**Background**

Packing plants stack sacks, crates and whole layers of boxes on pallets, often in three shifts. Builders of palletizing cells need a floor-mounted, four-axis palletizing robot arm that takes goods from a conveyor, swings round and sets them down level. We expect to make 600 a year. We have our own machining and assembly halls. Foundries, forges, fabricators, moulders, gear makers, platers and drive suppliers are within reach.

**Goals**

- Payload 320 kg, gripper included, at a reach of 3,159 mm from the swivel axis.
- Flange face usable from floor level to 1,900 mm up, at 1,800 mm from the swivel axis.
- The load stays level in every position.
- Swivel ±180° at 120°/s, both arm motions at 110°/s, and the flange ±360° at 300°/s.
- Gripper and load of up to 140 kg m² about the flange axis.
- Positions repeat within 0.5 mm.

**Constraints**

- Mass up to 2,100 kg, for the crane in a typical hall.
- Width up to 1,750 mm with the arm pointing forward.
- Floor plate: M20 threads at (±320, ±270) and (±270, ±320) mm about the swivel axis, with 20 mm pins at (±360, 320).
- Gripper: 100 mm spigot, twelve M12 screws on a 200 mm circle and a 10 mm pin 80 mm from the centre. A clear passage of at least 65 mm runs through the middle.
- Five air lines with Rc 3/8 ports, 24 signal wires with earth, and a way for a fieldbus cable lead from base to wrist, out of reach of the goods.
- Separate control cabinet, 400 V three-phase.
- Dusty halls: IP54, with the wrist drive to IP67.
- ISO 10218-1. Every driven axis holds its load when power fails. The swivel and both arm motions are stopped mechanically if the controller loses its limits.

# The design

## What 320 kg at 3.16 m asks

The load weighs 3.14 kN. With the wrist 250 mm behind the flange axis and the shoulder 270 mm ahead of the swivel, the arms must span 2,639 mm. I choose 1,250 mm for the lower arm and 1,400 mm for the upper, with the shoulder 880 mm up.

- Lower arm level: 3.14 kN × 1.25 m = 3,920 N m from the load. With the arms' own weight, I estimate 8,300 N m.
- Upper arm level: 3.14 kN × 1.4 m = 4,400 N m from the load. With the arm's weight less a counterweight, I estimate 5,000 N m.
- Levelling: 3.14 kN × 0.25 m = 785 N m.
- Swivel: 320 × 3.159² = 3,190 kg m² from the load alone.

## Keeping weight off the elbow

| Question | Chosen | Alternative | Why it loses |
|---|---|---|---|
| Drive of the upper arm | at the shoulder, by crank and link | at the elbow | 126 kg of motor and reducer × 9.81 × 1.25 m adds 1,545 N m; L then holds 7,245 against 6,120 N m rated |
| Help for the lower arm | spring balancer | none | 8,300 N m exceeds 6,120 |
| | | weight on a 0.5 m lever | 2,600 N m needs 530 kg; the robot passes 2,100 kg |
| Levelling | two rods and a triangle | a fifth drive at the wrist | one more motor and brake, and a fault could tip the load |
| Upper arm | aluminium, about 62 kg | iron, about 164 kg | 102 kg × 9.81 × 1.25 m adds 1,250 N m to L |

The L and U drives face each other on the shoulder line. The crank, link, lower arm and upper arm's tail form one parallelogram. The levelling rods form two more, each with equal pin offsets at its two ends, so the flange stays level by geometry. The upper rod's lever about the wrist never falls below 202 mm, so the load puts at most 785 / 0.202 = 3.9 kN into it.

## Four drives, each with a spur stage

| Axis | Ratio | Motor speed at full speed | Torque, rated / peak |
|---|---|---|---|
| S | 109/21 × 37.34 = 194 | 3,880 rpm | 4,900 / 12,250 N m |
| L, U | 26/18 × 142.44 = 206 | 3,770 rpm | 6,120 / 15,210 N m |
| T | 62/30 × 36.75 = 76 | 3,800 rpm | 740 / 1,850 N m |

The motors run to 4,000 rpm. Three give 35 N m and the wrist's gives 11.5 N m. Without its spur stage, L would have 35 × 0.85 × 142.44 = 4,240 N m, too little for the 5,700 N m that the balancer leaves it. On S and T the spur stage also moves the motor aside and frees the centre for cables.

The spur stage stands before the reducer because of its play. On S, 0.24 mm at the wheel's 136 mm radius, divided by 37.34, is 0.15 mm at full reach. After the reducer it would be 5.6 mm.

Each main pinion has its own 60 mm ball bearing, which takes most of the bending off the motor shaft. The L and U carriers are each held by 24 M16 screws. At 103 kN each and friction of 0.15 they hold about 38,000 N m.

## A balancer that vanishes when upright

Two nested springs pull on a pin 170 mm behind the shoulder. Upright, the pull passes through the axis. Level, 16 kN × 0.163 m gives 2,600 N m. The drum rocks on trunnions. A jack screw in its lid takes the spring force while pins are fitted.

## Pivots in wide forks

Elbow and wrist have spherical roller bearings on separate stubs. They tolerate seats that are not quite in line, and leave 90 mm between the lugs for a 33 mm harness. The triangle and rod ends use paired tapered bearings, because their rods pull to one side. The fork pins carry sealed roller bearings.

## Stops that fold

Mild steel sleeves are to catch S, L and U; for S and L's front stop they are still too weak. A 40/31 mm sleeve has 502 mm² and yields at 118 kN. U's peak torque at 205 mm gives 74 kN, so the drive cannot crush it. In an overrun it folds and is renewed.

## Pieces at 600 a year

This volume pays for patterns and core boxes, but hardly for dies of this size.

| Pieces | Material | Process | What it asks of the shape |
|---|---|---|---|
| Base, counterweight, balancer lid | grey iron | sand casting | raised pads for milling |
| Head, lower arm, crank, links, triangle, drum | ductile iron | sand casting | draft, cores held through windows |
| Upper arm, upper rod, wrist, motor bases | aluminium A356-T6 | sand casting | 16 mm walls in the upper arm |
| Stubs, shafts, pins | 42CrMo4 | turning, grinding | stepped diameters |
| Tool flange, caps, tubes | C45 | turning | round forms |
| Gears | 16MnCr5 | hobbing, hardening, grinding | necks for hob run-out |
| Panels, covers | S235 sheet | laser, some bent | flat outlines, threads cut in the sheet |
| Gaskets | NBR | die cutting | one thickness |
| Balancer springs | spring steel | coiling, shot-peening | closed ends |
| Stop sleeves | S235 | turning | a thin wall that folds |

Motors, reducers, bearings, seals, circlips, harness clamps and connectors are bought.

## One harness through the middle

The harness rises through the 120 mm bore of the S tube. It twists over 420 mm of straight length, helped by a slack loop in the base. It then runs inside both arms, clamped behind four hatches. The user's lines end at a wrist panel, so the flange's 75 mm passage stays free.

## Assembly and service

1. Base, S reducer, then head and S motor.
2. Lower arm and crank slung in together, then both shoulder reducers from outside.
3. Balancer, upper arm, drive link and triangle.
4. Wrist, built on a bench, then the levelling rods.
5. Harness, panels and covers, with the bottom cover last.

The elbow and wrist stubs have jack threads, and their half-ring shims slide out sideways. The harness is one loom. A damaged core means drawing out the whole loom, which can be done with the robot bolted down.

## Check against the brief

| Target | Verdict |
|---|---|
| 320 kg | for holding, L 5,700 and U 5,000 of 6,120 N m, by estimate; L to be summed again with the thicker upper arm and the new springs; strength to be tested |
| Reach 3,159 mm | missed by 1 mm with the controller's limit at 169° between the arms; 169.5° gives 3,159 mm, and the buffer meets at 170°, so the limit must go up to 169.5° |
| Floor to 1,900 mm | met: L 51°, U −77° at the floor; L −5°, U +3° at the top |
| Level load | met by geometry: rods of 1,250 and 1,400 mm, as long as the arms |
| Ranges and speeds | ranges met: S ±180°, T ±360°; speeds within the motors' 4,000 rpm by ratio, but the reducers' makers must confirm theirs: T's output turns at 50 rpm, and its class is commonly listed to about 40, so T needs a reducer released for 50; under full load to be tested after the motor sum below |
| 140 kg m² | to be tested; peak torque gives 13 rad/s² |
| 0.5 mm | to be tested |
| 2,100 kg | met: rated at 1,680 kg, though the pieces add up to about 1,840 kg; to be weighed, and the rating corrected before anyone slings the robot by it |
| 1,750 mm wide | met: 1,560 mm over the shoulder motors |
| Floor plate, gripper, passage | met: floor holes at the places asked; 100 mm recess, twelve M12 on 200 mm, 10 mm pin hole at 80 mm; passage 75 mm against 65 |
| Air, signals, fieldbus | met: five hoses with Rc 3/8 ports, 26 cores and a 14 mm tube, led through the arms |
| Cabinet, 400 V | motors and main connector suit 400 V; the cabinet is not part of this design |
| IP54, wrist IP67 | to be tested |
| Holding without power | a brake on every motor; to be tested |
| Mechanical stops | missed for S at full speed and reach: the load alone carries ½ × 3,190 × 2.09² = 7.0 kJ, the sleeve takes 3.9 kJ; limit and brake must act first, but the stop is there for when they fail. S must get a stop that takes the energy of load, arm, rotors and drive together. Missed for L's front stop too: load and upper arm carry ½ × 382 × 2.4² = 1.1 kJ, drive and weight add (15,210 + 5,700) × 0.035 = 0.7 kJ over the 2° of folding, wrist and rotors come on top, and the sleeves take only 1.7 kJ. They must be made stronger, and L's rear stop and U need the same sum before their tests. None of the changes asked for in this section is in the model yet, and the stops, the L and U motors, T's reducer, the balancer springs and the upper arm hold up its release |
| ISO 10218-1 | to be assessed |
| Three-shift duty | to be tested |

Of three more weak spots I accept none:

- Above 1,500 rpm the motors give less than rated torque, so fast lifts at full reach use their short overload. L then asks 5,700 × 1.92 / 0.85 = 12.9 kW of a 5.5 kW motor. The torque curve at 3,770 rpm and the mean load of a cycle must be worked out; if either falls short, L and U need larger motors.
- The springs are sized for L up to 78° in every cycle. The last 12° are for occasional moves. Full reach puts L at 84°, so the springs must be sized anew for that in every cycle, perhaps with a larger drum.
- The upper arm's estimated stress amplitude is 56 MPa against a fatigue limit of 60 MPa. That margin is thin and needs a life test. A crack would drop the load, so the arm must first be thickened there, to the safety factor usual for castings in fatigue; each 10 kg adds up to 123 N m to L.

design.py (build123d, millimetres) builds the pieces and their assembly, and ends with product, the parts list, where each made piece names the folder of its shop programs. Its other words: bodies: what moves as one, the first standing still; joins: how the copies of a body hold; joints: a tree, each at 0 in the pose drawn; stops: copies that meet at the end of a range; loops: pins that close a linkage; couples: gears, screws, belts and cables; followers: pushed along until they touch; springs: their two ends; order: each copy with the way it comes from, and how far; show: about six seconds of the product at work; stands: false if it is held, hung or bolted down; mounted: what a wall, door or bench holds; pushed: stays until it is moved on; part_of: the larger machine; yearly: how many are made in a year; spec: the ratings, loads, sizes and flows of such a product; drives: what moves each axis; tools: tool points with their payload; harnesses: wires and cables with their ends, holds and runs, cut to length. Part 1 of 5:

FILE: design.py
"""Four-axis palletizing robot: 320 kg payload, 3159 mm reach, three parallelograms.

Each link is drawn with x forward, y to the robot's left and z up, about the pivot that carries it.
"""
import math
from collections import defaultdict, namedtuple
from contextlib import contextmanager
from functools import cache

from build123d import *


# ---------------------------------------------------------------- axes and pivots
L_POSE, U_POSE = -22, 11  # lower arm from upright, upper arm from level
S_RANGE, L_RANGE, U_RANGE, T_RANGE = (-180, 180), (-45, 90), (-120, 15.5), (-360, 360)
SHOULDER_X, SHOULDER_Z = 270, 880
LOWER_ARM, UPPER_ARM = 1250, 1400
T_OFFSET, FLANGE_DROP = 250, 300
TAIL = (-490, 55)  # crank pin from the shoulder, tail pin from the elbow
REAR_PIN = (-305, 147)  # lower levelling rod from shoulder and elbow
FRONT_PIN = (435, 349)  # upper levelling rod from elbow and wrist pivot
LINK_Y, LOWER_ROD_Y, UPPER_ROD_Y, BALANCER_Y = -110, 419, 192, 158
TRUNNION_X, TRUNNION_R, BALANCER_LEVER = -326, 52, 170

# ---------------------------------------------------------------- castings in general
DRAFT, LEAD_IN, EDGE_BREAK, DRILLED = 1.5, 1, 0.8, 20
PRESS, BEARING_FIT, SLIP = 0.05, 0.015, 0.05  # on the shaft's diameter: over for a press fit and a bearing's k5 seat, under for a slip fit
HOUSING_FIT = 0.045  # a P7 bore lies this much under the outer ring that is pressed into it
FLOAT, SNUG = 0.03, 0.02  # a G7 bore lies this much over an outer ring that floats in it, a g6 seat this much under a ring that is pushed on

# ---------------------------------------------------------------- screws, by thread size; all are class 12.9 and go in with thread locker
PITCH = {3: 0.5, 4: 0.7, 5: 0.8, 6: 1, 8: 1.25, 10: 1.5, 12: 1.75, 16: 2, 20: 2.5}
CLEARANCE = {3: 3.4, 4: 4.5, 5: 5.5, 6: 6.6, 8: 9, 10: 11, 12: 13.5, 16: 17.5, 20: 22}
COUNTERBORE = {5: 10, 6: 11, 8: 15, 10: 18, 12: 20, 16: 26}
HEAD_D = {3: 5.5, 4: 7, 5: 8.5, 6: 10, 8: 13, 10: 16, 12: 18, 16: 24, 20: 30}
PAINTED_SCREWS = ("M16x55", "M12x45", "M12x70", "M12x80", "M10x30", "M8x20", "M6x16", "M6x20", "M6x25")  # sprayed with the robot
KEY_FLATS = {3: 2.5, 4: 3, 5: 4, 6: 5, 8: 6, 10: 8, 12: 10, 16: 14, 20: 17}
BRIGHT_SCREWS = ("M12x40", "M5x8")  # zinc flake: at the motors and the earth points
WASHERS = {12: (13, 24, 2.5), 16: (17, 30, 3), 20: (21, 37, 3)}  # bore, outside, thickness
CONE_WASHER = (16.9, 24, 2.3)  # hardened, for a counterbore
LOCK_WASHER = (21.4, 30.7, 3)  # a wedge-lock pair for M20
DRAIN_THREAD, DRAIN_WAY = (10, 1), 9  # a DIN 906 plug in its tap drill's hole


def polar(radius, angle):
    return (radius * math.cos(math.radians(angle)), radius * math.sin(math.radians(angle)))


def ring(diameter, count, start=0):
    return tuple(polar(diameter / 2, start + 360 * k / count) for k in range(count))


def corners(width, height):
    return tuple((sx * width / 2, sy * height / 2) for sx, sy in ((1, 1), (-1, 1), (-1, -1), (1, -1)))


CENTRE = ((0, 0),)

# ---------------------------------------------------------------- hard stops: mild steel sleeves that bear the drives' peak torque, fold in an overrun and are then renewed
Sleeve = namedtuple("Sleeve", "piece outside bore length bottom")
STOP_SLEEVE = Sleeve("Stop sleeve", 40, 31, 48, 6)  # yields at 118 kN, and folds 28 mm at about 140 kN: 3.9 kJ
LIP_SLEEVE = Sleeve("Lip sleeve", 36, 29, 24, 4)  # two yield at 168 kN, and fold 8 mm at about 220 kN between 91 and 93 degrees of L: 1.7 kJ
OVERTRAVEL, DOG_HALF, BUFFER_HEIGHT = 2, 22, 16  # degrees from the end of a range to its stop

# ---------------------------------------------------------------- base
FOOT_H = 40
FOOT_QUARTER = ((384, 42, 10), (352, 72, 25), (352, 205, 60), (402, 285, 30), (402, 334, 12), (374, 362, 12), (255, 356, 40), (165, 312, 40), (125, 312, 15), (105, 336, 10))
FLOOR_BOLTS = corners(640, 540) + corners(540, 640)
FLOOR_PINS = ((360, 320), (-360, 320))
JACK_SCREWS, FLOOR_SEAT = corners(640, 640), 40
BASE_R, BASE_TOP, BASE_DECK = 285, 132, (102, 122)
BOTTOM_COVER_D, BOTTOM_COVER_THICK, BOTTOM_RECESS, BOTTOM_SCREWS = 552, 2, 12, ring(536, 16, 11.25)
BOX_X, BOX_HALF, TOWER_X, TOWER_TOP, TUNNEL_X, TUNNEL_TOP = -545, 150, -410, 324, -296, 186
TUNNEL_FLOOR, TUNNEL_ROOF, TOWER_WALL, LINER = 20, 20, 16, 1.5
# The first harness clamp stands on a slide, which is screwed down behind the panel and drawn out through its window
SLIDE_X, SLIDE_Z, SLIDE_SIZE, SLIDE_HOLES, LOW_CLAMP = -346, 28, (188, 90), 82, 32
PANEL_Z, PANEL_SIZE, PANEL_WINDOW = 158, (284, 272), (236, 224)
PANEL_SCREWS = corners(262, 250) + corners(88, 250) + corners(262, 84)
SWITCH_AT, SWITCH_SCREWS, SWITCH_SPIGOT, SWITCH_GROOVE, SWITCH_GUARD = (-452, 60), ((0, 24), (0, -24)), (16, 11), 6, 26
BASE_EARTH = (TOWER_X - TOWER_WALL - 6, -104, 214)
S_DRAIN_R, S_DRAIN_Z = 228, 112
# The S stop: a lug under the head swings a pawl against one of two sleeves, 2 degrees past either end of the range
PAWL_X, PAWL_Z, PAWL_BAR, PAWL_ENDS, PAWL_SWING, PAWL_LEVER = -380, 214, 40, (-18, 120), 24, 90
PAWL_FLOOR, PAWL_PIN, PAWL_SHOULDER, PAWL_PLAY, STOP_LUG = 208, 20, 50, 0.6, ((246, 27), (290, 9, 4))  # the lug by radius and half width
PAWL_PIN_SEAT = PAWL_SHOULDER - PAWL_BAR - PAWL_PLAY

# ---------------------------------------------------------------- gearing: teeth, module, reducer ratios
MODULE, BACKLASH, WHEEL_WIDTH = 2.5, 0.12, 24
S_TEETH, ARM_TEETH, T_TEETH = (21, 109), (18, 26), (30, 62)
S_RATIO, ARM_RATIO, T_RATIO = 37.34, 142.44, 36.75
S_CENTRES, ARM_CENTRES, T_CENTRES = (MODULE * sum(teeth) / 2 for teeth in (S_TEETH, ARM_TEETH, T_TEETH))

# ---------------------------------------------------------------- S axis
S_CASE_SCREWS, S_CASE_FLANGE, S_SPIGOT = ring(540, 32, 5.625), 24, 480
S_OUTPUT_D, S_OUTPUT_Z, S_WHEEL_Z = 450, 250, 262
S_MOTOR_ANGLE = 225
S_OUTPUT_SCREWS = tuple(polar(195, S_MOTOR_ANGLE + 45 + 22.5 * k) for k in range(13))
S_WHEEL_BORE, S_WHEEL_SCREWS = 156, ring(180, 8)
S_TUBE_D, S_TUBE_BORE, S_TUBE_LENGTH, S_TUBE_SCREWS = 130, 120, 204, ring(150, 4, 45)

# ---------------------------------------------------------------- turning head
HEAD_BOTTOM, HEAD_FLOOR, HEAD_WALL, SPOT_FACE = 210, 278, 13, (32, 2)
HEAD_ROWS = (  # z, x from, x to, y from, y to, front radius, rear radius
    (300, -295, 295, -295, 295, 288, 288),
    (430, -295, 298, -298, 298, 286, 288),
    (520, -295, 345, -318, 314, 225, 280),
    (620, -295, 402, -338, 334, 150, 270),
    (720, -295, 446, -350, 345, 100, 260),
    (800, -295, 462, -354, 347, 80, 250),
)
VALLEY = (-260, 225)  # between the cheeks
CHEEK_R, CHEEK_WIDTH, STOP_RING_R = 225, 135, 258
CHEEK_RECESS, SKIRT_RECESS = 412, 470  # clear of the reducers
LIP_Z, LIP_STOPS, STRIKER_X = 700, ((456, -90), (456, 120)), 153  # L's front stops, and the pads on the lower arm that meet them
# Dogs on the crank's hub and the lower arm's root: angle above forward, radius of their sleeves, y of their sleeves
U_DOG, L_DOG = (-95.5, 205, -238), (-125, 228, -129)
CRADLE_HALF, CRADLE_ARM = 177, 28
# A riser on the S axis carries the cable seal, so that the harness twists over 420 mm of straight length
RISER_Z, RISER_FOOT, RISER_BODY, CABLE_SEAL = 358, (100, 22), (108, 200), (98, 26)

# ---------------------------------------------------------------- L and U drives, measured outward from the reducer's seat in the cheek
SEAT_DEPTH, ARM_OUTPUT_Z, ARM_OUTPUT_D, ARM_PILOT = 65, -85, 270, 5
ARM_CASE_D, ARM_CASE_FLANGE, ARM_SPIGOT = 395, 35, 345
ARM_CASE_SCREWS = ring(374, 32, 5.625)
# 24 M16 at 103 kN each hold 38,000 N m by friction; the pilot centres the carrier and a diamond pin clocks it
ARM_OUTPUT_SCREWS = tuple(polar(radius, 120 * k + side * angle) for k in range(3) for radius, angle in ((85, 15), (110, 7.5), (110, 22.5), (110, 37.5)) for side in (1, -1))
DOWEL, DOWEL_FIT, DOWEL_LAND, DOWEL_AT, ARM_DRAIN = (12, 30), 0.015, 2.5, (-85, 0), (110, 60)  # the drain by radius and angle
MOTOR_BASE_FLANGE, MOTOR_BASE_DOME, MOTOR_BASE_HEIGHT, MOTOR_BASE_SPIGOT = 15, 56, 195, 324
PINION_START, PINION_SHOULDER, PINION_BEARING_SEAT, PINION_SEAL_SEAT, PINION_END = 19, 82, 101, 118, 192  # from the motor's face
PINION_BEARING = (60, 95, 18)

# ---------------------------------------------------------------- motors
Plug = namedtuple("Plug", "piece thread poles across height reach")  # height and reach of the cable's outlet
POWER_PLUG, WRIST_PLUG, ENCODER_PLUG = Plug("Power plug", (40, 1.5), 8, 46, 52, 50), Plug("Wrist power plug", (23, 1), 8, 30, 56, 44), Plug("Encoder plug", (12, 1), 5, 17, 40, 28)
# rotor and stator are diameters; the iron stack (from, to) and the rear bearing are measured from the flange
Motor = namedtuple("Motor", "square pilot bolt_circle bolt shaft reach key frame brake length rotor stator stack rear bearing plug")
# Its rated 35 N m ask 14 kPa of an air gap 120 across and 108 long, which a shut motor gives for long
BIG_MOTOR = Motor(180, 114.3, 200, 12, 35, 79, (10, 3.3), 135, 190, 235, 120, 162, (23, 131), 135, (35, 72, 17), POWER_PLUG)
SMALL_MOTOR = Motor(130, 110, 145, 8, 22, 50, (6, 2.8), 110, 160, 200, 70, 102, (33, 77), 91, (25, 52, 15), WRIST_PLUG)
END_WINDING, BRAKE_DISC = 12, 6

# ---------------------------------------------------------------- lower arm
ROOT_R, ROOT_Y, LOWER_WALL = 205, (-150, 215), 13
LOWER_ROWS = (  # z, x from, x to, y from, y to, corner radius
    (70, -94, 183, -144, 208, 26),
    (180, -54, 149, -143, 206, 24),
    (320, -38, 130, -140, 184, 22),
    (520, -34, 125, -135, 154, 22),
    (790, -34, 125, -135, 146, 22),
    (1000, -42, 125, -148, 152, 20),
    (1120, -58, 110, -154, 154, 16),
    (1250, -74, 74, -154, 154, 14),
)
ELBOW_R, LOWER_HATCHES = 95, ((335, 150), (720, 146))  # z, depth to the seat of the harness clamp
CROTCH_R, CABLE_EYE = 32, (60, 110, 28)  # the saddle that closes the box under the fork, and the harness's way through it

# ---------------------------------------------------------------- upper arm
UPPER_WALL, UPPER_FLOOR = 16, 30  # the floor frames both hatches and both cable gaps
UPPER_ROWS = (  # x, y from, y to, z from, z to, corner radius
    (-490, -166, -54, 10, 102, 14),
    (-375, -165, -40, 20, 136, 18),
    (-250, -140, 25, 26, 166, 22),
    (-120, -97, 88, 18, 188, 24),
    (0, -95, 95, 8, 196, 24),
    (340, -88, 88, 26, 188, 24),
    (600, -74, 74, 20, 170, 22),
    (950, -68, 68, -10, 128, 20),
    (1200, -86, 86, -38, 90, 20),
    (1400, -96, 96, -54, 58, 16),
)
HUB_R, TIP_R, CABLE_GAP, ELBOW_PAD_X, TIP_GAP_X = 85, 68, 45, 297, 1215
ELBOW_GAP_X, NOSE_R = 200, 20  # the front end of the elbow's cable gap, and the hollow's corners where it opens into the tip's
UPPER_HATCHES = ((410, 21, 1, 140), (900, -14, 5.5, 126))  # x, z, slope, depth to the seat of the harness clamp
USER_PADS, USER_THREADS = ((570, 181, 5), (990, 130, 8)), ((0, 32), (0, -32))  # x, z, slope

# ---------------------------------------------------------------- crank, counterweight, drive link
CRANK_Y, CRANK_PLATE_Y = (-250, -154), (-214, -162)
CRANK_OUTLINE = ((40, 150), (-250, 110, 150), (-535, 125, 60), (-580, 260, 30), (-770, 260, 40), (-770, -30, 40), (-330, -45, 200), (40, -150))
WEIGHT_Y, WEIGHT_AT, WEIGHT_SEAT, WEIGHT_SCREWS = -219, (-670, 105), (160, 234), corners(110, 200)
WEIGHT_POCKETS, POCKET_PLAN = ((28, 183), (227, 376)), ((-584, -10), (-740, -10), (-736, 50, 16), (-586, 169, 14))
WEIGHT_SIDE, WEIGHT_THICK = ((-545, 420), (-765, 420), (-815, 150), (-790, -20), (-545, -20)), 196
WEIGHT_PLAN = ((-520, 0), (-830, 0), (-830, 30), (-740, 105), (-615, 205), (-520, 205))  # x, distance from its seat
LINK_THICK = 32
LINK_OUTLINE = ((34, 30), (-30, 215, 150), (-98, 370, 150), (-102, 820, 60), (-60, 900, 60), (-52, 1010, 120), (38, 1225), (-30, 1282), (-250, 960, 200), (-250, 300, 200), (-32, -32))
LINK_HOLE = (-118, 948, 44)

# ---------------------------------------------------------------- triangle and levelling rods
TRIANGLE_Y, TRIANGLE_HUB_Y, TRIANGLE_HOLE = (230, 282), (184, 320), (64, 180, 36)
TRIANGLE_OUTLINE = ((456, 318), (420, 390), (-135, 226, 30), (-125, 60, 30), (-60, -40), (40, -50))
TRIANGLE_WEB = ((385, 345, 8), (-62, 214, 18), (-52, 118, 18), (72, 105, 60), (106, 68, 12))
TRIANGLE_ARM_ROWS = ((-305, 331, 380, 102, 192, 12), (-250, 329, 378, 86, 202, 14), (-150, 252, 310, 58, 216, 14), (-85, 236, 277, 36, 226, 12))
LOWER_ROD_SECTION, UPPER_ROD_SECTION, ROD_FLANGE = (62, 48, 18), (62, 56, 22), (140, 104, 26)
ROD_FLANGE_BOLTS = corners(70, 106)

# ---------------------------------------------------------------- wrist
WRIST_Y, WRIST_WALL, WRIST_BOTTOM, WRIST_DECK = (-135, 154), 20, -196, -112
WRIST_OUTLINE = ((-20, -62), (122, -188, 20), (376, -188, 14), (376, 0, 60), (450, 112, 50), (452, 240, 120), (478, 338), (408, 386), (335, 298, 150), (62, 62, 60), (-20, 58))
T_MOTOR_Z, T_WHEEL_Z, T_CASE_FLANGE, T_SPIGOT = -82, -166, 68, 200
T_CASE_SCREWS, T_OUTPUT_SCREWS = ring(234, 16, 11.25), tuple(polar(68, 120 * k + 22 * j + 90) for k in range(3) for j in (-1, 0, 1))
T_WHEEL_BORE, T_WHEEL_SCREWS = 100, ring(118, 6)
T_TUBE_D, T_TUBE_FLANGE, T_BORE, T_TUBE_LENGTH, T_OUTPUT_D, T_OUTPUT_Z = 85, 106, 75, 166, 170, 76
FLANGE_D, FLANGE_H, FLANGE_RECESS, TOOL_THREADS, TOOL_PIN = 250, 32, (100, 10), ring(200, 12), (0, -80)
OUTLET_AT, OUTLET_SCREWS, OUTLET_SINK = (290, 115), corners(50, 64), 9

# ---------------------------------------------------------------- pivots
PRONG = (105, 160)  # the forks at elbow and wrist
LUG_Y, STUB_FLANGE, STUB_SHANK, STUB_SCREWS = 101, (136, 20), 80, ring(110, 6)
BIG_BEARING, SMALL_BEARING, FORK_BEARING, SUPPORT_BEARING = (65, 100, 23), (40, 68, 19), (50, 80, 40), (55, 100, 21)
# Elbow and wrist run on spherical roller bearings 22211 E: they put no thrust into their forks and bear 90 arcmin of tilt.
# At full reach with the rated load the elbow's right one carries 47 kN of its 127 kN static rating, and tilts 11 arcmin.
PIVOT_BEARING, PIVOT_ABUTMENT = (55, 100, 25), (64, 4)
CIRCLIP, CIRCLIP_GROOVE = (87, 103.5, 3), 3.15  # DIN 472 100 x 3
LUG_SEAT, SUPPORT_SEAT, HUB_SEAT, HUB_BACK_SEAT, SEAT_SHOULDER, STUB_JACKS = 42, 39, 31, 37, 88, ring(110, 2, 90)
LUG_SEAL, EYE_SEAL, ROD_WIPER = (80, 100, 10), (50, 62, 7), (40, 50, 7)
SEAL_LEAD_IN, LUG_SEAL_RISE = 4, 2.25  # length and rise of the cone on which a seal's lip climbs onto its track, to DIN 3760
PINION_SEAL, S_TUBE_SEAL, T_TUBE_SEAL = (60, 80, 10), (130, 160, 12), (85, 105, 10)
S_CASE_RING, S_TUBE_RING, T_TUBE_RING, T_MOTOR_RING = (490, 4), (130, 3), (96, 3), (110, 2)  # O-rings: bore, cord
OUTPUT_RINGS, SWITCH_RING = {"Outer": (244, 3), "Inner": (144, 2)}, (12.5, 2)
GROOVE_DEPTH, GROOVE_WIDTH = 0.8, 1.35  # of an O-ring's cord
RING_LEAD_IN, RING_LEAD_ANGLE = 2.5, 20  # of a bore that an O-ring slides into, to ISO 3601-2
SEAL_WASHER = (8.7, 14, 1)  # under the screw of a main pinion, whose hole leads out of the grease room
SHIM, EYE_SHIM, HUB_SHIM = 1, (60, 67.8), (10.5, 60)  # chosen or peeled to set the tapered bearings' preload
EYE_R, EYE_WIDTH, EYE_GAP, HOST_WIDTH, PIN_SHANK, CAP_SCREWS = 50, 60, 4, 60, 45, ring(84, 4, 45)
FORK_R, FORK_HALF, FORK_SLOT, FORK_BORE, FORK_EYE_HALF = 58, 62, 32, 60, 28
PIN_FLANGE, PIN_SCREWS = (100, 14), ring(80, 4, 45)
HUB_CAP_SCREWS, SUPPORT_SCREWS = ring(126, 6), ring(116, 6, 30)

# ---------------------------------------------------------------- balancer, along its axis from the trunnions
DRUM_R, DRUM_WALL, DRUM_REAR, DRUM_FRONT, DRUM_NOSE = 148, 9, -190, 276, 325
LID_SCREWS, LID_SPIGOT, LID_FLANGE, LID_SPOT_FACE = ring(290, 8, 22.5), 270, 14, 2
PISTON_ROD, EYE_NECK, PISTON_SIZE = (39.94, 480), 83, (256, 20)  # the rod is 40 f7 with its chrome
ROD_FLATS = (36, 14)  # for a spanner at the eye's end; they stay outside the wiper
TRUNNION_BUSH, ROD_BUSH, BUSH_PLAY = (40, 50, 20), (40, 50, 40), 0.03  # the bore is that much over size once pressed in
DRUM_HALF, SEAL_POCKET, ROD_BUSH_DEPTHS, GUIDE_LENGTH = 173, 8, (55, 113), 117
OUTER_SPRING, INNER_SPRING, SPRING_FREE = (23, 256, 5), (17, 190, 7), 465  # wire, outside, coils
BALANCER_EAR, BALANCER_SLOT, LOCK_Y, LOCK_GROOVE, LOCK_REACH, LOCK_ANGLE = 101, 27, 200, 46, 92, 100

# ---------------------------------------------------------------- covers and panels
SHEET, GASKET = 6, 1.5
AIR_THREAD, PORT_THREAD = (16.662, 1.337), (20, 1.5)  # ISO 7 Rc 3/8, M20x1.5
HATCH_SIZE, HATCH_WINDOW, HATCH_SCREWS = (170, 104), (126, 72), corners(148, 80)
TRUNK_BUNDLE, ARM_BUNDLE, LEAD_BUNDLE, ARM_EARTH = 41, 33, 14, (-40, 24)


# ================================================================ sketches and solids that many pieces use
def outline(points):
    """A face through (x, y) corners; a third number rounds that corner."""
    spots, turns = [Vector(p[0], p[1]) for p in points], []
    for k, (point, spot) in enumerate(zip(points, spots)):
        if len(point) < 3 or not point[2]:
            turns.append((spot,))
            continue
        back, on = (spots[k - 1] - spot).normalized(), (spots[(k + 1) % len(spots)] - spot).normalized()
        half = math.acos(back.dot(on)) / 2
        leg, rise = point[2] / math.tan(half), point[2] / math.sin(half) - point[2]
        turns.append((spot + back * leg, spot + (back + on).normalized() * rise, spot + on * leg))
    edges = []
    for turn, following in zip(turns, turns[1:] + turns[:1]):
        if len(turn) == 3:
            edges.append(Edge.make_three_point_arc(*turn))
        edges.append(Edge.make_line(turn[-1], following[0]))
    face = Face(Wire(edges))
    return face if face.normal_at().Z > 0 else -face


def facing(x, y, z, way):
    """The plane through a point that looks along way."""
    return Plane((x, y, z), x_dir=(0, 1, 0) if abs(way[0]) == 1 else (1, 0, 0), z_dir=way)


FRONT, BACK, LEFT, RIGHT, UP, DOWN = (1, 0, 0), (-1, 0, 0), (0, 1, 0), (0, -1, 0), (0, 0, 1), (0, 0, -1)


def turned(profile, plane=Plane.XY):
    """A solid of revolution from (radius, height) corners, about the plane's normal."""
    with BuildPart() as part:
        with BuildSketch(Plane.XZ):
            add(outline(profile))
        revolve(axis=Axis.Z)
    return part.part if plane == Plane.XY else plane * part.part


def tube(bore, outside, z0, z1):
    return turned(((bore / 2, z0), (outside / 2, z0), (outside / 2, z1), (bore / 2, z1)))


def plate(points, y0, y1, edge=0, draft=0):
    """An (x, z) outline from y0 to y1, with rounded edges and draft from its middle."""
    with BuildPart() as part:
        with BuildSketch(Plane.XZ.offset(-(y0 + y1) / 2)):
            add(outline(points))
        extrude(amount=(y1 - y0) / 2, both=True, taper=draft)
        if edge:
            rims = part.edges().group_by(Axis.Y)
            fillet(rims[0] + rims[-1], edge)
    return part.part


def block(x0, x1, y0, y1, z0, z1, edge=0):
    with BuildPart() as part:
        with Locations(((x0 + x1) / 2, (y0 + y1) / 2, (z0 + z1) / 2)):
            Box(x1 - x0, y1 - y0, z1 - z0)
        if edge:
            fillet(part.edges(), edge)
    return part.part


def boss(x, z, radius, y0, y1, edge=0, parting=None):
    """A round boss along y, of that radius at both ends, with draft from the parting."""
    middle = (y0 + y1) / 2 if parting is None else parting
    belly = radius + math.tan(math.radians(DRAFT)) * max(y1 - middle, middle - y0)
    return turned(((0, y0), (radius, y0, edge), (belly, middle), (radius, y1, edge), (0, y1)), facing(x, 0, z, LEFT))


def raised(plane, width, height, radius, depth, taper=4, edge=0):
    """A cast pad whose top lies in the plane."""
    with BuildPart() as part:
        with BuildSketch(plane.offset(-depth)):
            grow = depth * math.tan(math.radians(taper))
            RectangleRounded(width + 2 * grow, height + 2 * grow, radius + grow)
        extrude(amount=depth, taper=taper)
        if edge:
            fillet(part.faces().sort_by(Axis(plane.origin, plane.z_dir))[-1].edges(), edge)
    return part.part


def even(rows, count):
    """Rows at even steps, on curves that pass through the given ones without overshoot."""
    rates = [[(v - u) / (b[0] - a[0]) for u, v in zip(a, b)] for a, b in zip(rows, rows[1:])]
    slopes = [rates[0], *([2 * p * q / (p + q) if p * q > 0 else 0 for p, q in zip(a, b)] for a, b in zip(rates, rates[1:])), rates[-1]]
    out = []
    for i in range(count):
        s = rows[0][0] + (rows[-1][0] - rows[0][0]) * i / (count - 1)
        k = max(j for j in range(len(rows) - 1) if rows[j][0] <= s)
        h = rows[k + 1][0] - rows[k][0]
        t = (s - rows[k][0]) / h
        weights = ((1 + 2 * t) * (1 - t) ** 2, t * t * (3 - 2 * t), t * (1 - t) ** 2 * h, t * t * (t - 1) * h)
        out.append([sum(w * v for w, v in zip(weights, values)) for values in zip(rows[k], rows[k + 1], slopes[k], slopes[k + 1])])
    return out


def section(u0, u1, v0, v1, radius, parting=None):
    """A rounded rectangle; parting "u" or "v" gives it draft away from the middle of that span."""
    u, v, lean = (u0 + u1) / 2, (v0 + v1) / 2, math.tan(math.radians(DRAFT)) / 2
    if parting == "v":
        d, crown = lean * (v1 - v0), 2 * (v1 - v0)
        return outline(((u0 + d, v0, radius), (u1 - d, v0, radius), (u1, v, crown), (u1 - d, v1, radius), (u0 + d, v1, radius), (u0, v, crown)))
    if parting == "u":
        d, crown = lean * (u1 - u0), 2 * (u1 - u0)
        return outline(((u0, v0 + d, radius), (u, v0, crown), (u1, v0 + d, radius), (u1, v1 - d, radius), (u, v1, crown), (u0, v1 - d, radius)))
    return outline(((u0, v0, radius), (u1, v0, radius), (u1, v1, radius), (u0, v1, radius)))


def beam(rows, plane, count, wall=0, parting=None):
    """A smooth loft along the plane's normal through rounded sections; with wall, the room inside it."""
    with BuildPart() as part:
        for along, u0, u1, v0, v1, radius in even(rows, count):
            with BuildSketch(plane.offset(along)):
                add(section(u0 + wall, u1 - wall, v0 + wall, v1 - wall, max(radius - wall, 8), parting))
        loft()
    return part.part


# ================================================================ machined faces
# Holes: a pattern of one size. With thread, d is tapped to depth; sunk is the depth of a counterbore of diameter sink; lead is the length of an O-ring's lead-in,
# and chamfer that of a mouth which lies open to the hand.
Holes = namedtuple("Holes", "points d depth thread sink sunk reamed below lead chamfer", defaults=(0, 0, 0, False, 0, 0, 0))
# Pad: a face, milled over size (a diameter, or width and height; 0 if it stays as it is), with its stepped bores
# ((diameter, depth), ...), the cored passage (diameter, depth) behind them, its holes, a spigot (diameter, height) that stands on it,
# the grooves and back faces (diameter, from depth, to depth) that are cut through its bore, the window (width, height) that it frames,
# and its rim (width, height, corner radius), if the edge there is broken.
Pad = namedtuple("Pad", "plane size bores core holes spigot undercuts window rim", defaults=(0, (), None, (), None, (), None, None))


def broken(pad, radius=0):
    """The pad with a chamfer round its milled face; radius: of a rectangle's corners."""
    return pad._replace(rim=(*pad.size, radius) if radius else (pad.size, pad.size, pad.size / 2))


def open_mouths(*patterns):
    return tuple(holes._replace(chamfer=EDGE_BREAK) for holes in patterns)


def tapped(points, size, depth, below=0, pitch=None):
    return Holes(points, size, depth, thread=pitch or PITCH[size], below=below)


def cleared(points, size, depth, sunk=0):
    return Holes(points, CLEARANCE[size], depth, sink=COUNTERBORE[size] if sunk else 0, sunk=sunk)


def earth_point(point):
    """An M5 thread; the metal round it is masked for painting."""
    return tapped((point,), 5, 9)


def clamp_screws(bundle):
    return ring(bundle + 26, 2, 90)


def hole_steps(holes):
    """(diameter, depth) from the mouth inward; a tap's drill goes three pitches deeper."""
    steps = [(holes.sink, holes.sunk)] * bool(holes.sunk) + [(holes.d, holes.depth)] * bool(holes.d)
    return steps + [(round(holes.d - holes.thread, 1), holes.depth + 3 * holes.thread)] * bool(holes.thread)


def stepped(steps, lead_in=0, above=0):
    """The room of a stepped hole under z = 0."""
    profile, top = [(0, above)], above
    for diameter, depth in steps:
        profile += [(diameter / 2, top), (diameter / 2, -depth)]
        top = -depth
    if lead_in:
        profile[1:2] = [(steps[0][0] / 2 + lead_in, 0), (steps[0][0] / 2, -lead_in)]
    return turned(profile + [(0, top)])


def hole_room(holes):
    room, radius = stepped(hole_steps(holes), holes.chamfer), holes.d / 2
    if holes.lead:
        room += turned(((0, 0), (radius + holes.lead * math.tan(math.radians(RING_LEAD_ANGLE)), 0), (radius, -holes.lead), (0, -holes.lead)))
    return room


def rim_chamfer(width, height, radius):
    """What a chamfer takes from the rim of a face at z = 0."""
    if width == 2 * radius:
        return turned(((radius - 2 * EDGE_BREAK, EDGE_BREAK), (radius + EDGE_BREAK, -2 * EDGE_BREAK), (radius + 4 * EDGE_BREAK, EDGE_BREAK)))
    with BuildPart() as part:
        for grow, taper, mode in ((EDGE_BREAK + 0.1, -45, Mode.ADD), (EDGE_BREAK, 45, Mode.SUBTRACT)):
            with BuildSketch(Plane.XY.offset(-2 * EDGE_BREAK)):
                RectangleRounded(width + 2 * grow, height + 2 * grow, radius + grow)
            extrude(amount=3 * EDGE_BREAK, taper=taper, mode=mode)
    return part.part


def machined(blank, pads):
    """The blank with the bores, holes and chamfers of its pads."""
    bores = [pad.plane * stepped(pad.bores + ((pad.core,) if pad.core else ()), LEAD_IN) for pad in pads.values() if pad.bores]
    bores += [pad.plane * tube(0, diameter, -bottom, -top) for pad in pads.values() for diameter, top, bottom in pad.undercuts]
    bores += [pad.plane * rim_chamfer(*pad.rim) for pad in pads.values() if pad.rim]
    patterns = [(pad.plane.offset(-holes.below), holes.points, hole_room(holes)) for pad in pads.values() for holes in pad.holes]
    with BuildPart() as part:
        add(blank)
        if bores:
            add(bores, mode=Mode.SUBTRACT)
        if patterns:
            add([plane.location * Pos(*point) * hole for plane, points, hole in patterns for point in points], mode=Mode.SUBTRACT)
    return part.part


def bearing_pad(plane, size, seat, width=0):
    """The seat of a bearing of 100 mm, with room for grease behind it; with the bearing's width, a circlip's groove before it."""
    groove = ((CIRCLIP[1], seat - width - CIRCLIP_GROOVE, seat - width),) if width else ()
    return Pad(plane, size, ((BIG_BEARING[1] - HOUSING_FIT, seat),), (SEAT_SHOULDER, seat + 4), undercuts=groove)


def lug_pads(x, z):
    """Both blind seats of an elbow or wrist pivot, each for a 22211 bearing, its circlip and its seal."""
    return [broken(bearing_pad(facing(x, LUG_Y * way[1], z, way), 2 * TIP_R, LUG_SEAT, PIVOT_BEARING[2])) for way in (LEFT, RIGHT)]


def sleeve_pad(plane, points=CENTRE):
    return Pad(plane, holes=(tapped(points, 6, 15),))


def lifting_pad(x, y, z):
    """M20 with a spot face, for a DIN 580 eye bolt that is taken out once the robot stands."""
    return Pad(facing(x, y, z, UP), holes=open_mouths(Holes(CENTRE, 0, 0, sink=41, sunk=3), tapped(CENTRE, 20, 35, 3)))


def mirrored(half):
    """An outline from its half on one side of the x axis."""
    return (*half, *((x, -y, *radius) for x, y, *radius in reversed(half)))


def swung(points, angle, centre=(0, 0)):
    """An (x, z) outline, turned upward about the origin and set on a centre."""
    cos, sin = polar(1, angle)
    return [(centre[0] + x * cos - z * sin, centre[1] + x * sin + z * cos, *radius) for x, z, *radius in points]


def drain_pad(plane, depth):
    """The plugged way by which old grease leaves a reducer, on the side away from the nipple."""
    return Pad(plane, holes=(Holes(CENTRE, DRAIN_WAY, depth), tapped(CENTRE, DRAIN_THREAD[0], 11, pitch=DRAIN_THREAD[1])))


def output_holes():
    """What an L or U reducer's carrier needs of its link: threads, dowel and the mouth of the drain."""
    return (tapped(ARM_OUTPUT_SCREWS, 16, 30, ARM_PILOT), Holes((DOWEL_AT,), DOWEL[0], DOWEL[1] / 2, reamed=True, below=ARM_PILOT), Holes((polar(*ARM_DRAIN),), 8, 9, below=ARM_PILOT))


def output_drain(plane, rim):
    radius, angle = ARM_DRAIN
    return drain_pad(Plane(plane.location * Rot(0, 0, angle) * facing(rim, 0, -14, FRONT).location), rim - radius + 6)


def prong_pads(x, z, radius):
    return [Pad(facing(x, PRONG[1] * way[1], z, way), 2 * radius, ((STUB_SHANK, PRONG[1] - PRONG[0] + 1),), None, (tapped(STUB_SCREWS, 10, 24),)) for way in (LEFT, RIGHT)]


def eye_pad(x, z, way):
    """A rod's eye: two 32008 bearings and a seal go in from the cap's side."""
    return broken(Pad(facing(x, EYE_WIDTH / 2 * way[1], z, way), 2 * EYE_R, ((SMALL_BEARING[1] - HOUSING_FIT, 48), (62, EYE_WIDTH + 1)), None, (tapped(CAP_SCREWS, 6, 15),)))


def with_backs(pads, width):
    """The pads of eyes, and the faces behind them."""
    return {**pads, **{f"{name} back": Pad(pad.plane.offset(-width).reverse(), pad.size, rim=pad.rim) for name, pad in pads.items()}}


def host_pads(x, y, z, way):
    """The two faces of the boss that a link pin is pressed into."""
    back = tuple(-v for v in way)
    return [broken(Pad(facing(x, y, z, way), 2 * EYE_R, ((PIN_SHANK, HOST_WIDTH + 1),))), broken(Pad(facing(x, y - HOST_WIDTH * way[1], z, back), 2 * EYE_R))]


def hatch_pad(plane):
    return broken(Pad(plane, HATCH_SIZE, holes=(tapped(HATCH_SCREWS, 6, 13),), window=HATCH_WINDOW), 14)


def clamp_pad(plane):
    """Across the hollow from a hatch: the seat of a harness clamp, and the link's earth point."""
    return Pad(plane, holes=(tapped(clamp_screws(ARM_BUNDLE), 6, 12), earth_point(ARM_EARTH)))


def clamp_seat(plane):
    return raised(plane, 104, 76, 10, 20, 10)


def hatch_window(plane):
    with BuildPart() as part:
        with BuildSketch(plane.offset(1)):
            RectangleRounded(*HATCH_WINDOW, 18)
        extrude(amount=-45)
    return part.part


def motor_pad(plane, size):
    """The seat of a 180 mm servo motor: 114.3 pilot, four M12 on 200, and the pinion's seal and bearing."""
    bores = ((BIG_MOTOR.pilot, 6), (PINION_BEARING[1] + 1, PINION_SHOULDER - 4), (PINION_BEARING[1] + FLOAT, PINION_BEARING_SEAT), (PINION_SEAL[1], PINION_SEAL_SEAT))
    return broken(Pad(plane, size, bores, (70, PINION_SEAL_SEAT + 12), (tapped(ring(BIG_MOTOR.bolt_circle, 4, 45), 12, 26),)), 14)


def ring_step(o_ring, below=0):
    """The step at a bore's mouth in which a flange squeezes an O-ring."""
    bore, cord = o_ring
    return round(bore + 2 * GROOVE_WIDTH * cord, 1), below + GROOVE_DEPTH * cord


# ================================================================ base
PANEL_PLANE = facing(BOX_X, 0, PANEL_Z, BACK)
CLAMP_HEIGHT = 62
SLIDE_SCREWS = tuple((-SLIDE_HOLES, y) for _, y in clamp_screws(TRUNK_BUNDLE))
STOP_PLANES = [Plane(Pos(PAWL_X, 0, PAWL_Z + PAWL_BAR / 2) * Rot(0, 0, PAWL_SWING * way[1]) * facing(PAWL_LEVER, (PAWL_BAR / 2 + STOP_SLEEVE.length) * way[1], 0, way).reverse().location) for way in (LEFT, RIGHT)]
BASE_PADS = {
    "sole": Pad(facing(0, 0, 0, DOWN), (804, 724)),
    "cover seat": Pad(facing(0, 0, 0, DOWN), 0, ((BOTTOM_COVER_D + 2, BOTTOM_RECESS),), (516, BOTTOM_RECESS + 4), (tapped(BOTTOM_SCREWS, 6, 13, BOTTOM_RECESS),)),
    "bolt seats": Pad(facing(0, 0, FOOT_H + SPOT_FACE[1], UP), holes=open_mouths(Holes(FLOOR_BOLTS, 0, 0, sink=FLOOR_SEAT, sunk=SPOT_FACE[1]))),
    "foot": Pad(facing(0, 0, FOOT_H + SPOT_FACE[1], UP), holes=(cleared(FLOOR_BOLTS, 20, FOOT_H + 2), *open_mouths(Holes(FLOOR_PINS, 20, FOOT_H + 2, reamed=True), tapped(JACK_SCREWS, 16, FOOT_H + 6)))),
    "reducer": Pad(facing(0, 0, BASE_TOP, UP), 2 * BASE_R, ((S_SPIGOT, BASE_TOP - BASE_DECK[1]), ring_step(S_TUBE_RING, BASE_TOP - BASE_DECK[1]), (S_TUBE_D, BASE_TOP - BASE_DECK[0] + 1)), None,
                   (tapped(S_CASE_SCREWS, 12, 24), tapped(S_TUBE_SCREWS, 6, 12, BASE_TOP - BASE_DECK[1]), Holes(((0, -S_DRAIN_R),), 8, 9, below=BASE_TOP - BASE_DECK[1]))),
    "drain": drain_pad(facing(0, -BASE_R - 3, S_DRAIN_Z, RIGHT), BASE_R - S_DRAIN_R + 9),
    "panel": broken(Pad(PANEL_PLANE, PANEL_SIZE, holes=(tapped(PANEL_SCREWS, 6, 13),), window=PANEL_WINDOW), 10),
    "switch": Pad(facing(*SWITCH_AT, TOWER_TOP, UP), holes=(tapped(SWITCH_SCREWS, 6, 15), Holes(CENTRE, SWITCH_SPIGOT[0], 15, reamed=True, lead=RING_LEAD_IN))),
    "slide": Pad(facing(SLIDE_X, 0, SLIDE_Z, UP), holes=(tapped(SLIDE_SCREWS, 6, 12),)),
    "earth": Pad(facing(*BASE_EARTH, BACK), holes=(earth_point((0, 0)),)),
    "pawl": Pad(facing(PAWL_X, 0, PAWL_Z, UP), PAWL_BAR - 2, holes=(Holes(CENTRE, 0, 0, sink=PAWL_PIN, sunk=PAWL_PIN_SEAT), tapped(CENTRE, 16, 25, PAWL_PIN_SEAT))),
    **{f"stop {k}": sleeve_pad(plane) for k, plane in enumerate(STOP_PLANES, 1)},
}


def foot_outline():
    half = FOOT_QUARTER + tuple((-x, y, r) for x, y, r in reversed(FOOT_QUARTER))
    return outline(half + tuple((-x, -y, r) for x, y, r in half))


def stop_housing():
    """A block between the tunnel's roof and the tower. The walls of its pocket seat the S stop's two sleeves: 120 MPa while one folds"""
    seat, side, top = STOP_PLANES[0], BOX_HALF - 4, PAWL_Z + PAWL_BAR + 4
    mouth, back = (tuple(seat.origin + seat.z_dir.cross(Vector(UP)) * along)[:2] for along in (-60, 91))
    with BuildPart() as pocket:
        with BuildSketch(Plane.XY.offset(PAWL_FLOOR)):
            add(outline(mirrored(((*back, 24), mouth))))
        extrude(amount=100)
        fillet(pocket.edges().group_by(Axis.Z)[0], 5)
    with BuildPart() as part:
        with BuildSketch(Plane.YZ.offset(TOWER_X - 6)):
            add(outline(((side, TUNNEL_TOP - 14), (side, TUNNEL_TOP + 36, 30), (116, top, 6), (-116, top, 6), (-side, TUNNEL_TOP + 36, 30), (-side, TUNNEL_TOP - 14))))
        extrude(amount=TUNNEL_X - TOWER_X + 4)
        add(pocket.part, mode=Mode.SUBTRACT)
    return part.part


@cache
def base_casting():
    with BuildPart() as part:
        with BuildSketch():
            add(foot_outline())
        extrude(amount=FOOT_H + SPOT_FACE[1])
        fillet(part.edges().group_by(Axis.Z)[-1], 6)
        add(turned(((0, 20), (308, 20), (308, 52, 6), (BASE_R, 56, 12), (BASE_R, BASE_TOP), (0, BASE_TOP))))
        # connector box: a tunnel and a tower behind the head's flange
        box = ((-240, 8), (-240, 124), (TUNNEL_X, 124, 10), (TUNNEL_X, TUNNEL_TOP, 12), (TOWER_X, TUNNEL_TOP, 12), (TOWER_X, TOWER_TOP, 12), (-508, TOWER_TOP, 12), (BOX_X + 6, 298, 12), (BOX_X + 6, 8, 12))
        add(plate(box, -BOX_HALF, BOX_HALF, 8))
        add(raised(PANEL_PLANE, *PANEL_SIZE, 10, 22, 0))
        add(block(-492, -418, -60, 10, TOWER_TOP - 10, TOWER_TOP + SWITCH_GUARD, 6))  # guard beside the switch
        # post of the stop's pawl, seats of its sleeves, and boss of the drain
        add(turned(((0, PAWL_FLOOR - 2), (23, PAWL_FLOOR - 2), (PAWL_BAR / 2 - 1, PAWL_Z), (0, PAWL_Z)), facing(PAWL_X, 0, 0, UP)))
        add(stop_housing())
        add(turned(((0, 0), (12, 0, 2), (13, -10), (0, -10)), BASE_PADS["drain"].plane))
        # the room under the deck, and the way from it to the panel
        add(turned(((0, 0), (258, 0), (254, BASE_DECK[0], 10), (0, BASE_DECK[0]))), mode=Mode.SUBTRACT)
        roof, wall = TUNNEL_TOP - TUNNEL_ROOF, TOWER_X - TOWER_WALL
        room = ((-180, TUNNEL_FLOOR), (-180, 100), (TUNNEL_X - 26, 100, 20), (TUNNEL_X - 26, roof, 14), (wall, roof, 14), (wall, TOWER_TOP - 13, 10), (-500, TOWER_TOP - 13, 10), (BOX_X + 22, 290, 10), (BOX_X + 22, TUNNEL_FLOOR, 10))
        add(plate(room, 12 - BOX_HALF, BOX_HALF - 12, 8), mode=Mode.SUBTRACT)
        with BuildSketch(PANEL_PLANE):
            RectangleRounded(*PANEL_WINDOW, 16)
        extrude(amount=-30, mode=Mode.SUBTRACT)
        add(turned(((0, 0), (6.5, 0), (10, -14), (0, -14)), BASE_PADS["earth"].plane))
        add([raised(facing(SLIDE_X + x, 0, SLIDE_Z, UP), 24, SLIDE_SIZE[1], 6, 12, 10) for x in (-SLIDE_HOLES, SLIDE_HOLES - 24)])
    return part.part


@cache
def make_base():
    return machined(base_casting(), BASE_PADS)


# ================================================================ turning head
L_CHEEK = facing(SHOULDER_X, VALLEY[1] + CHEEK_WIDTH, SHOULDER_Z, LEFT)
U_CHEEK = facing(SHOULDER_X, VALLEY[0] - CHEEK_WIDTH, SHOULDER_Z, RIGHT)
S_MOTOR_PLANE = Plane((*polar(S_CENTRES, S_MOTOR_ANGLE), S_WHEEL_Z - 1 + PINION_END), x_dir=(*polar(1, S_MOTOR_ANGLE), 0))
PILLAR = (SHOULDER_X + REAR_PIN[0], LOWER_ROD_Y - EYE_WIDTH / 2 - EYE_GAP, SHOULDER_Z + REAR_PIN[1])
CRADLE_Y = (BALANCER_Y - CRADLE_HALF - CRADLE_ARM, BALANCER_Y + CRADLE_HALF + CRADLE_ARM)
FORKLIFT_BOSSES = ((50, 636), (-165, 648))
S_GREASE_PORTS = ring(240, 2, 320)
POST_AT, POST_SCREWS = (0, 118, 470), ((16, 0), (-16, 0))
HEAD_DRAINS = (146, 304)  # angles of the slots that let water out of the tub
# Four lifting threads round the centre of gravity, for upright slings from a spreader with L at -45 and U at 0 degrees:
# in the left cheek, in the lug on the right one, on the balancer's yoke and on the flange
RING_LUG = (SHOULDER_X + 21, VALLEY[0] - 34, SHOULDER_Z + 290)
LIFTING_POINTS = ((SHOULDER_X, VALLEY[1] + 32, SHOULDER_Z + CHEEK_R + 3), RING_LUG, (-205, CRADLE_Y[1] - 16, 876), (*polar(325, 240), 340))
# The stops behind the lip and on the right cheek: the dog's angle when it meets the sleeve, radius, y, and the way that it is turning
HEAD_STOPS = {"U up": (U_DOG[0] + U_RANGE[1] + OVERTRAVEL, *U_DOG[1:], 1), "U down": (U_DOG[0] + U_RANGE[0] - OVERTRAVEL, *U_DOG[1:], -1), "L back": (L_DOG[0] - L_RANGE[0] + OVERTRAVEL, *L_DOG[1:], 1)}
RANGE_STOP_HOLES = tuple(polar(243, 15 * k) for k in range(-1, 9))
STOP_SEAT = DOG_HALF + STOP_SLEEVE.length


def stop_plane(angle, radius, y, way):
    return Plane(Pos(SHOULDER_X, 0, SHOULDER_Z) * Rot(0, -angle, 0) * facing(radius, y, way * STOP_SEAT, (0, 0, -way)).location)


def cheek_pad(plane):
    return Pad(plane, 0, ((CHEEK_RECESS, SEAT_DEPTH), (ARM_SPIGOT, SEAT_DEPTH + 24)), (337, CHEEK_WIDTH + 20), (tapped(ARM_CASE_SCREWS, 12, 31, SEAT_DEPTH),))


def trunnion_pad(y, way):
    return broken(Pad(facing(TRUNNION_X, y, SHOULDER_Z, way), 2 * TRUNNION_R, ((EYE_SEAL[0], CRADLE_ARM + 1),), None, (tapped(PIN_SCREWS, 8, 18),)))

HEAD_PADS = {
    "swivel": broken(Pad(facing(0, 0, HEAD_BOTTOM, DOWN), 504, ((SKIRT_RECESS, 30), (S_OUTPUT_D, S_OUTPUT_Z - HEAD_BOTTOM)), (290, 42),
                         (Holes(tuple((x, -y) for x, y in S_OUTPUT_SCREWS), CLEARANCE[16], HEAD_FLOOR - S_OUTPUT_Z, below=S_OUTPUT_Z - HEAD_BOTTOM),))),
    "screw seats": Pad(facing(0, 0, HEAD_FLOOR, UP), holes=(Holes(S_OUTPUT_SCREWS, 0, 0, sink=SPOT_FACE[0], sunk=SPOT_FACE[1]),)),
    "tube seal": Pad(facing(0, 0, 298, DOWN), 0, ((160, 13),), (140, RISER_Z - RISER_FOOT[1] - 300)),
    "riser": Pad(facing(0, 0, RISER_Z, UP), 124, ((RISER_FOOT[0], RISER_FOOT[1] + 3),), (RISER_FOOT[0] - 6, RISER_FOOT[1] + 6)),
    "S motor": motor_pad(S_MOTOR_PLANE, (BIG_MOTOR.square, BIG_MOTOR.square)),
    "L cheek": cheek_pad(L_CHEEK),
    "U cheek": cheek_pad(U_CHEEK),
    "pillar": host_pads(*PILLAR, LEFT)[0],
    "left trunnion": trunnion_pad(CRADLE_Y[1], LEFT),
    "right trunnion": trunnion_pad(CRADLE_Y[0], RIGHT),
    "stop ring": Pad(facing(SHOULDER_X, VALLEY[0] - 64, SHOULDER_Z, RIGHT), holes=open_mouths(Holes(RANGE_STOP_HOLES, 14, 62))),
    "stop ring back": Pad(facing(SHOULDER_X, VALLEY[0] - 4, SHOULDER_Z, LEFT), holes=open_mouths(Holes(tuple((x, -y) for x, y in RANGE_STOP_HOLES[:-1]), 14, 2))),  # the last lies at a stop's seat
    "forklift": Pad(facing(0, 372, 0, LEFT), holes=open_mouths(tapped(tuple((x, -z) for x, z in FORKLIFT_BOSSES), 16, 24))),
    **{f"lifting {k}": lifting_pad(*point) for k, point in enumerate(LIFTING_POINTS, 1)},
    "lip": sleeve_pad(facing(0, 0, LIP_Z, UP), LIP_STOPS),
    **{name: sleeve_pad(stop_plane(*stop)) for name, stop in HEAD_STOPS.items()},
    "post": Pad(facing(*POST_AT, UP), holes=(tapped(POST_SCREWS, 6, 15),)),
    **{f"{axis} wall": Pad(facing(90, y - 3 * way[1], 560, way), holes=(tapped(clamp_screws(LEAD_BUNDLE), 6, HEAD_WALL + 2),)) for axis, y, way in zip("UL", VALLEY, (LEFT, RIGHT))},
    "grease": Pad(facing(0, 0, 320, UP), holes=(tapped(S_GREASE_PORTS, 6, 24),)),
}


def head_shell(wall=0):
    """The tub that flares from the round flange up to the cheeks; with wall, the room inside it, as the layers of its core form it."""
    with BuildPart() as part:
        for z, x0, x1, y0, y1, front, rear in even(HEAD_ROWS, 21):
            with BuildSketch(Plane.XY.offset(z)):
                add(outline(((x0 + wall, y0 + wall, rear - wall), (x1 - wall, y0 + wall, front - wall), (x1 - wall, y1 - wall, front - wall), (x0 + wall, y1 - wall, rear - wall))))
        loft(ruled=bool(wall))
        side = ((-400, 304 + wall), (600, 304 + wall), (600, 795 - wall), (78 + wall, 795 - wall), (22 + wall, 622 - wall, 50 + wall), (-400, 622 - wall))
        add(plate(side, -500, 500), mode=Mode.INTERSECT)
    return part.part


def head_room():
    """The open valley between the cheeks, and the closed boxes under them."""
    with BuildPart() as part:
        add(head_shell(HEAD_WALL))
        for y in (VALLEY[0] - HEAD_WALL - 3, VALLEY[1] + 3):
            add(block(30, 600, y, y + HEAD_WALL, 440, 900), mode=Mode.SUBTRACT)
        angle, radius, *_ = HEAD_STOPS["L back"]  # a beam behind the lip, from cheek to cheek, carries the stops of L
        seat = swung(((radius - 34, STOP_SEAT), (radius + 68, STOP_SEAT)), angle, (SHOULDER_X, SHOULDER_Z))
        add(plate(seat + [(500, z) for _, z in reversed(seat)], VALLEY[0] - 10, VALLEY[1] + 10), mode=Mode.SUBTRACT)
        add(plate(((392, LIP_Z - 4), (384, LIP_Z - 4), (310, 668, 5), (316, 650, 5), (392, 672)), L_DOG[2] + 27, VALLEY[1] + 8), mode=Mode.SUBTRACT)  # its shelf, beside the dog's lane
        add(turned(((0, HEAD_FLOOR), (236, HEAD_FLOOR, 12), (241, 294), (246, 298), (269, 300), (274, 305), (276, 330), (0, 330))))
        with BuildSketch(Plane.XY.offset(560)):
            Circle(262)
            with Locations((0, (VALLEY[0] + VALLEY[1]) / 2)):
                Rectangle(600, VALLEY[1] - VALLEY[0], mode=Mode.INTERSECT)
        extrude(amount=150)
        add(plate(((0, 580), (300, 580), (300, LIP_Z - 2), (600, LIP_Z - 2), (600, 900), (0, 900)), *VALLEY))
    return part.part


def cradle():
    """The yoke that carries the balancer, and the pillar of the lower levelling rod."""
    right, left = CRADLE_Y[0] + 4, CRADLE_Y[1] - 4
    with BuildPart() as part:
        with BuildSketch(Plane.YZ.offset(-420)):
            add(outline(((right, 1100), (right, 604, 70), (left, 604, 70), (left, 1100), (left - 24, 1100), (left - 24, 626, 48), (right + 24, 626, 48), (right + 24, 1100))))
        extrude(amount=560)
        side = ((110, 590), (110, 880), (12, 1045), (-82, 1045), (-150, 868, 60), (-262, 868, 30), (-290, 915), (-372, 900), (-398, 800, 100), (-398, 590, 130))
        add(plate(side, -100, 400), mode=Mode.INTERSECT)
        add(plate(((-280, 1200), (-280, 820, 400), (-236, 640, 100), (-236, 500), (200, 500), (200, 1200)), -100, 140), mode=Mode.SUBTRACT)
    return part.part


def bay_post():
    """It closes the box under the U cheek, and leads that cheek's moment into the flange."""
    with BuildPart() as part:
        with BuildSketch(Plane.YZ.offset(4)):
            add(outline(((-334, 290), (-338, 640), (-270, 640), (-256, 560, 100), (-226, 290), (-226, HEAD_FLOOR - 6), (-250, HEAD_FLOOR - 6), (-250, 290))))
        extrude(amount=40)
        rims = part.edges().group_by(Axis.X)
        fillet(rims[0] + rims[-1], 6)
    return part.part


def stop_lug(angle, radius, y, way):
    """The seat of a U stop, on the right cheek"""
    side = ((radius - 34, STOP_SEAT, 5), (radius + 23, STOP_SEAT), (radius - 22, STOP_SEAT + 66, 12), (radius - 62, STOP_SEAT + 48, 10))
    return plate(swung([(u, way * v, *corner) for u, v, *corner in side], angle, (SHOULDER_X, SHOULDER_Z)), VALLEY[0] - 30, y + STOP_SLEEVE.outside / 2)


def cheek(plane):
    return turned(((0, 0), (CHEEK_R, 0, 7), (CHEEK_R + 3, 2 - CHEEK_WIDTH, 7), (0, 2 - CHEEK_WIDTH)), plane)


def right_cheek():
    """With the ring for the user's range stops, a lifting lug on it, and the seats of the U stops."""
    with BuildPart() as part:
        add(cheek(U_CHEEK))
        with BuildSketch(Plane.XZ.offset(4 - VALLEY[0])), Locations((SHOULDER_X, SHOULDER_Z)):
            Circle(STOP_RING_R)
            Circle(CHEEK_R - 20, mode=Mode.SUBTRACT)
            add(outline(((-300, 300), (-150, 60), (130, -180), (330, -40), (330, 300))), mode=Mode.INTERSECT)
        extrude(amount=60)
        add(plate([(RING_LUG[0] + x, RING_LUG[2] - 30 + z, 16) for x, z in corners(82, 60)], RING_LUG[1] - 28, RING_LUG[1] + 28, 6))
        add([stop_lug(*HEAD_STOPS[name]) for name in ("U up", "U down")])
    return part.part


def head_flange():
    with BuildPart() as part:
        add(turned(((0, HEAD_BOTTOM), (252, HEAD_BOTTOM), (255, 275), (263, 283), (347, 283), (350, 286), (350, 304, 8), (300, 312, 14), (288, 345), (0, 345))))
        # dog for the zone switch, and lugs on the rim
        add(plate(((300, 287), (392, 287, 4), (392, 308, 4), (366, 312, 4), (362, 332, 5), (328, 332, 5), (322, 300)), -62, 62, 3))
        add([Rot(0, 0, angle) * block(322, 356, -14, 14, 288, 322, 5) for angle in (35, 60, -35, -60)])
        add(block(-22, 22, 326, 355, 287, 308, 4))  # pad of the zeroing mark
        with BuildSketch(Plane.XY.offset(PAWL_Z - 2)):  # lug of the S stop
            add(outline(mirrored(STOP_LUG)))
        extrude(amount=78)
        add(turned(((0, 0), (23, 0), (24, -45), (0, -45)), facing(*LIFTING_POINTS[3], UP)))
    return part.part


def gear_dome():
    """The dome over the centre gear with the collar of the cable riser, the S motor's pedestal and the post of the harness clamp"""
    with BuildPart() as part:
        add(turned(((0, HEAD_FLOOR - 5), (166, HEAD_FLOOR - 5), (161, 311), (151, 320), (96, 320), (82, RISER_Z - 12), (62, RISER_Z), (0, RISER_Z))))
        add(turned(((0, -30), (80, -30), (62, -70, 30), (62, -185), (0, -185)), S_MOTOR_PLANE))
        add(raised(S_MOTOR_PLANE, 180, 180, 14, 36, 0))
        add(block(-30, 30, POST_AT[1] - 16, POST_AT[1] + 16, 310, POST_AT[2], 4))
    return part.part


@cache
def head_casting():
    ribs = [block(x0, x1, 240, y, 292, top, 12) for x0, x1, y, top in ((52, 104, 328, 640), (-38, 24, 333, 640), (-108, -70, 312, 618))]  # under the pillar
    bay = block(-420, 8, -460, -62, 350, 760, 30)  # of the S motor
    hand_hole = Rot(0, 0, 122) * block(260, 310, -26, 26, 334, 384, 12)
    window = ((135, 690, 10), (160, 505, 16), (248, 585, 20), (248, 690, 10))  # for the cables, under each cheek
    # a buttress carries the yoke's right arm down to the floor
    buttress = plate(((-342, 290), (-342, 400, 200), (-396, 690, 200), (-396, 800, 100), (-360, 895), (-284, 895), (-204, 620, 300), (-204, HEAD_FLOOR - 6), (-250, HEAD_FLOOR - 6), (-250, 290)), CRADLE_Y[0] + 2, CRADLE_Y[0] + CRADLE_ARM - 3, 5)
    bosses = [boss(TRUNNION_X, SHOULDER_Z, TRUNNION_R, y, y + CRADLE_ARM) for y in (CRADLE_Y[0], CRADLE_Y[1] - CRADLE_ARM)]
    bosses += [boss(PILLAR[0], PILLAR[2], EYE_R, PILLAR[1] - HOST_WIDTH, PILLAR[1]), turned(((0, 0), (23, 0), (24, -52), (8, -84), (0, -84)), facing(*LIFTING_POINTS[2], UP))]
    bosses += [plate(((x - 30, LIP_Z, 4), (x + 22, LIP_Z, 4), (x + 22, LIP_Z - 20, 10), (x - 44, LIP_Z - 66, 4)), y - 22, y + 22, 3) for x, y in LIP_STOPS]
    gear_room = turned(((0, 240), (145, 240), (143, 294), (139, 298), (0, 298)))
    pinion_room = turned(((0, -PINION_SEAL_SEAT - 8), (36, -PINION_SEAL_SEAT - 8), (36, -PINION_END - 4), (0, -PINION_END - 4)), S_MOTOR_PLANE)
    with BuildPart() as part:
        add(head_flange())
        add(head_shell())
        add(cradle())
        add(ribs + [turned(((0, 338), (31, 338), (29, 372, 4), (0, 372)), facing(x, 0, z, LEFT)) for x, z in FORKLIFT_BOSSES])
        with BuildSketch(*(Plane(Rot(0, 0, angle) * facing(220, 0, HEAD_FLOOR - 3, FRONT).location) for angle in HEAD_DRAINS)):
            RectangleRounded(22, 14, 3)
        extrude(amount=50, mode=Mode.SUBTRACT)
        add(head_room(), mode=Mode.SUBTRACT)
        add([bay, hand_hole, plate(window, -420, VALLEY[0] + 10), plate(window, VALLEY[1] - 10, 420)], mode=Mode.SUBTRACT)
        add([buttress, bay_post(), gear_dome(), cheek(L_CHEEK), right_cheek()])
        add(bosses)
        add([gear_room, pinion_room], mode=Mode.SUBTRACT)
    return part.part


@cache
def make_turning_head():
    return machined(head_casting(), HEAD_PADS)


# ================================================================ motor base of L and U
MOTOR_PLANE = facing(-ARM_CENTRES, 0, MOTOR_BASE_HEIGHT, UP)
GREASE_PORTS = ((12, 124), (12, -124))
RIB_TOP, RIB_SPAN = facing(-ARM_CENTRES, 0, 182, UP), 198  # ribs for the lead's clamp
LEAD_CLAMP_PLANES = {axis: Plane(RIB_TOP.location * Pos(0, RIB_SPAN / 2 * way[1], 0) * Rot(way[1], 0, 0) * Plane((0, 0, -14), x_dir=UP, z_dir=way).location) for axis, way in (("L", LEFT), ("U", RIGHT))}
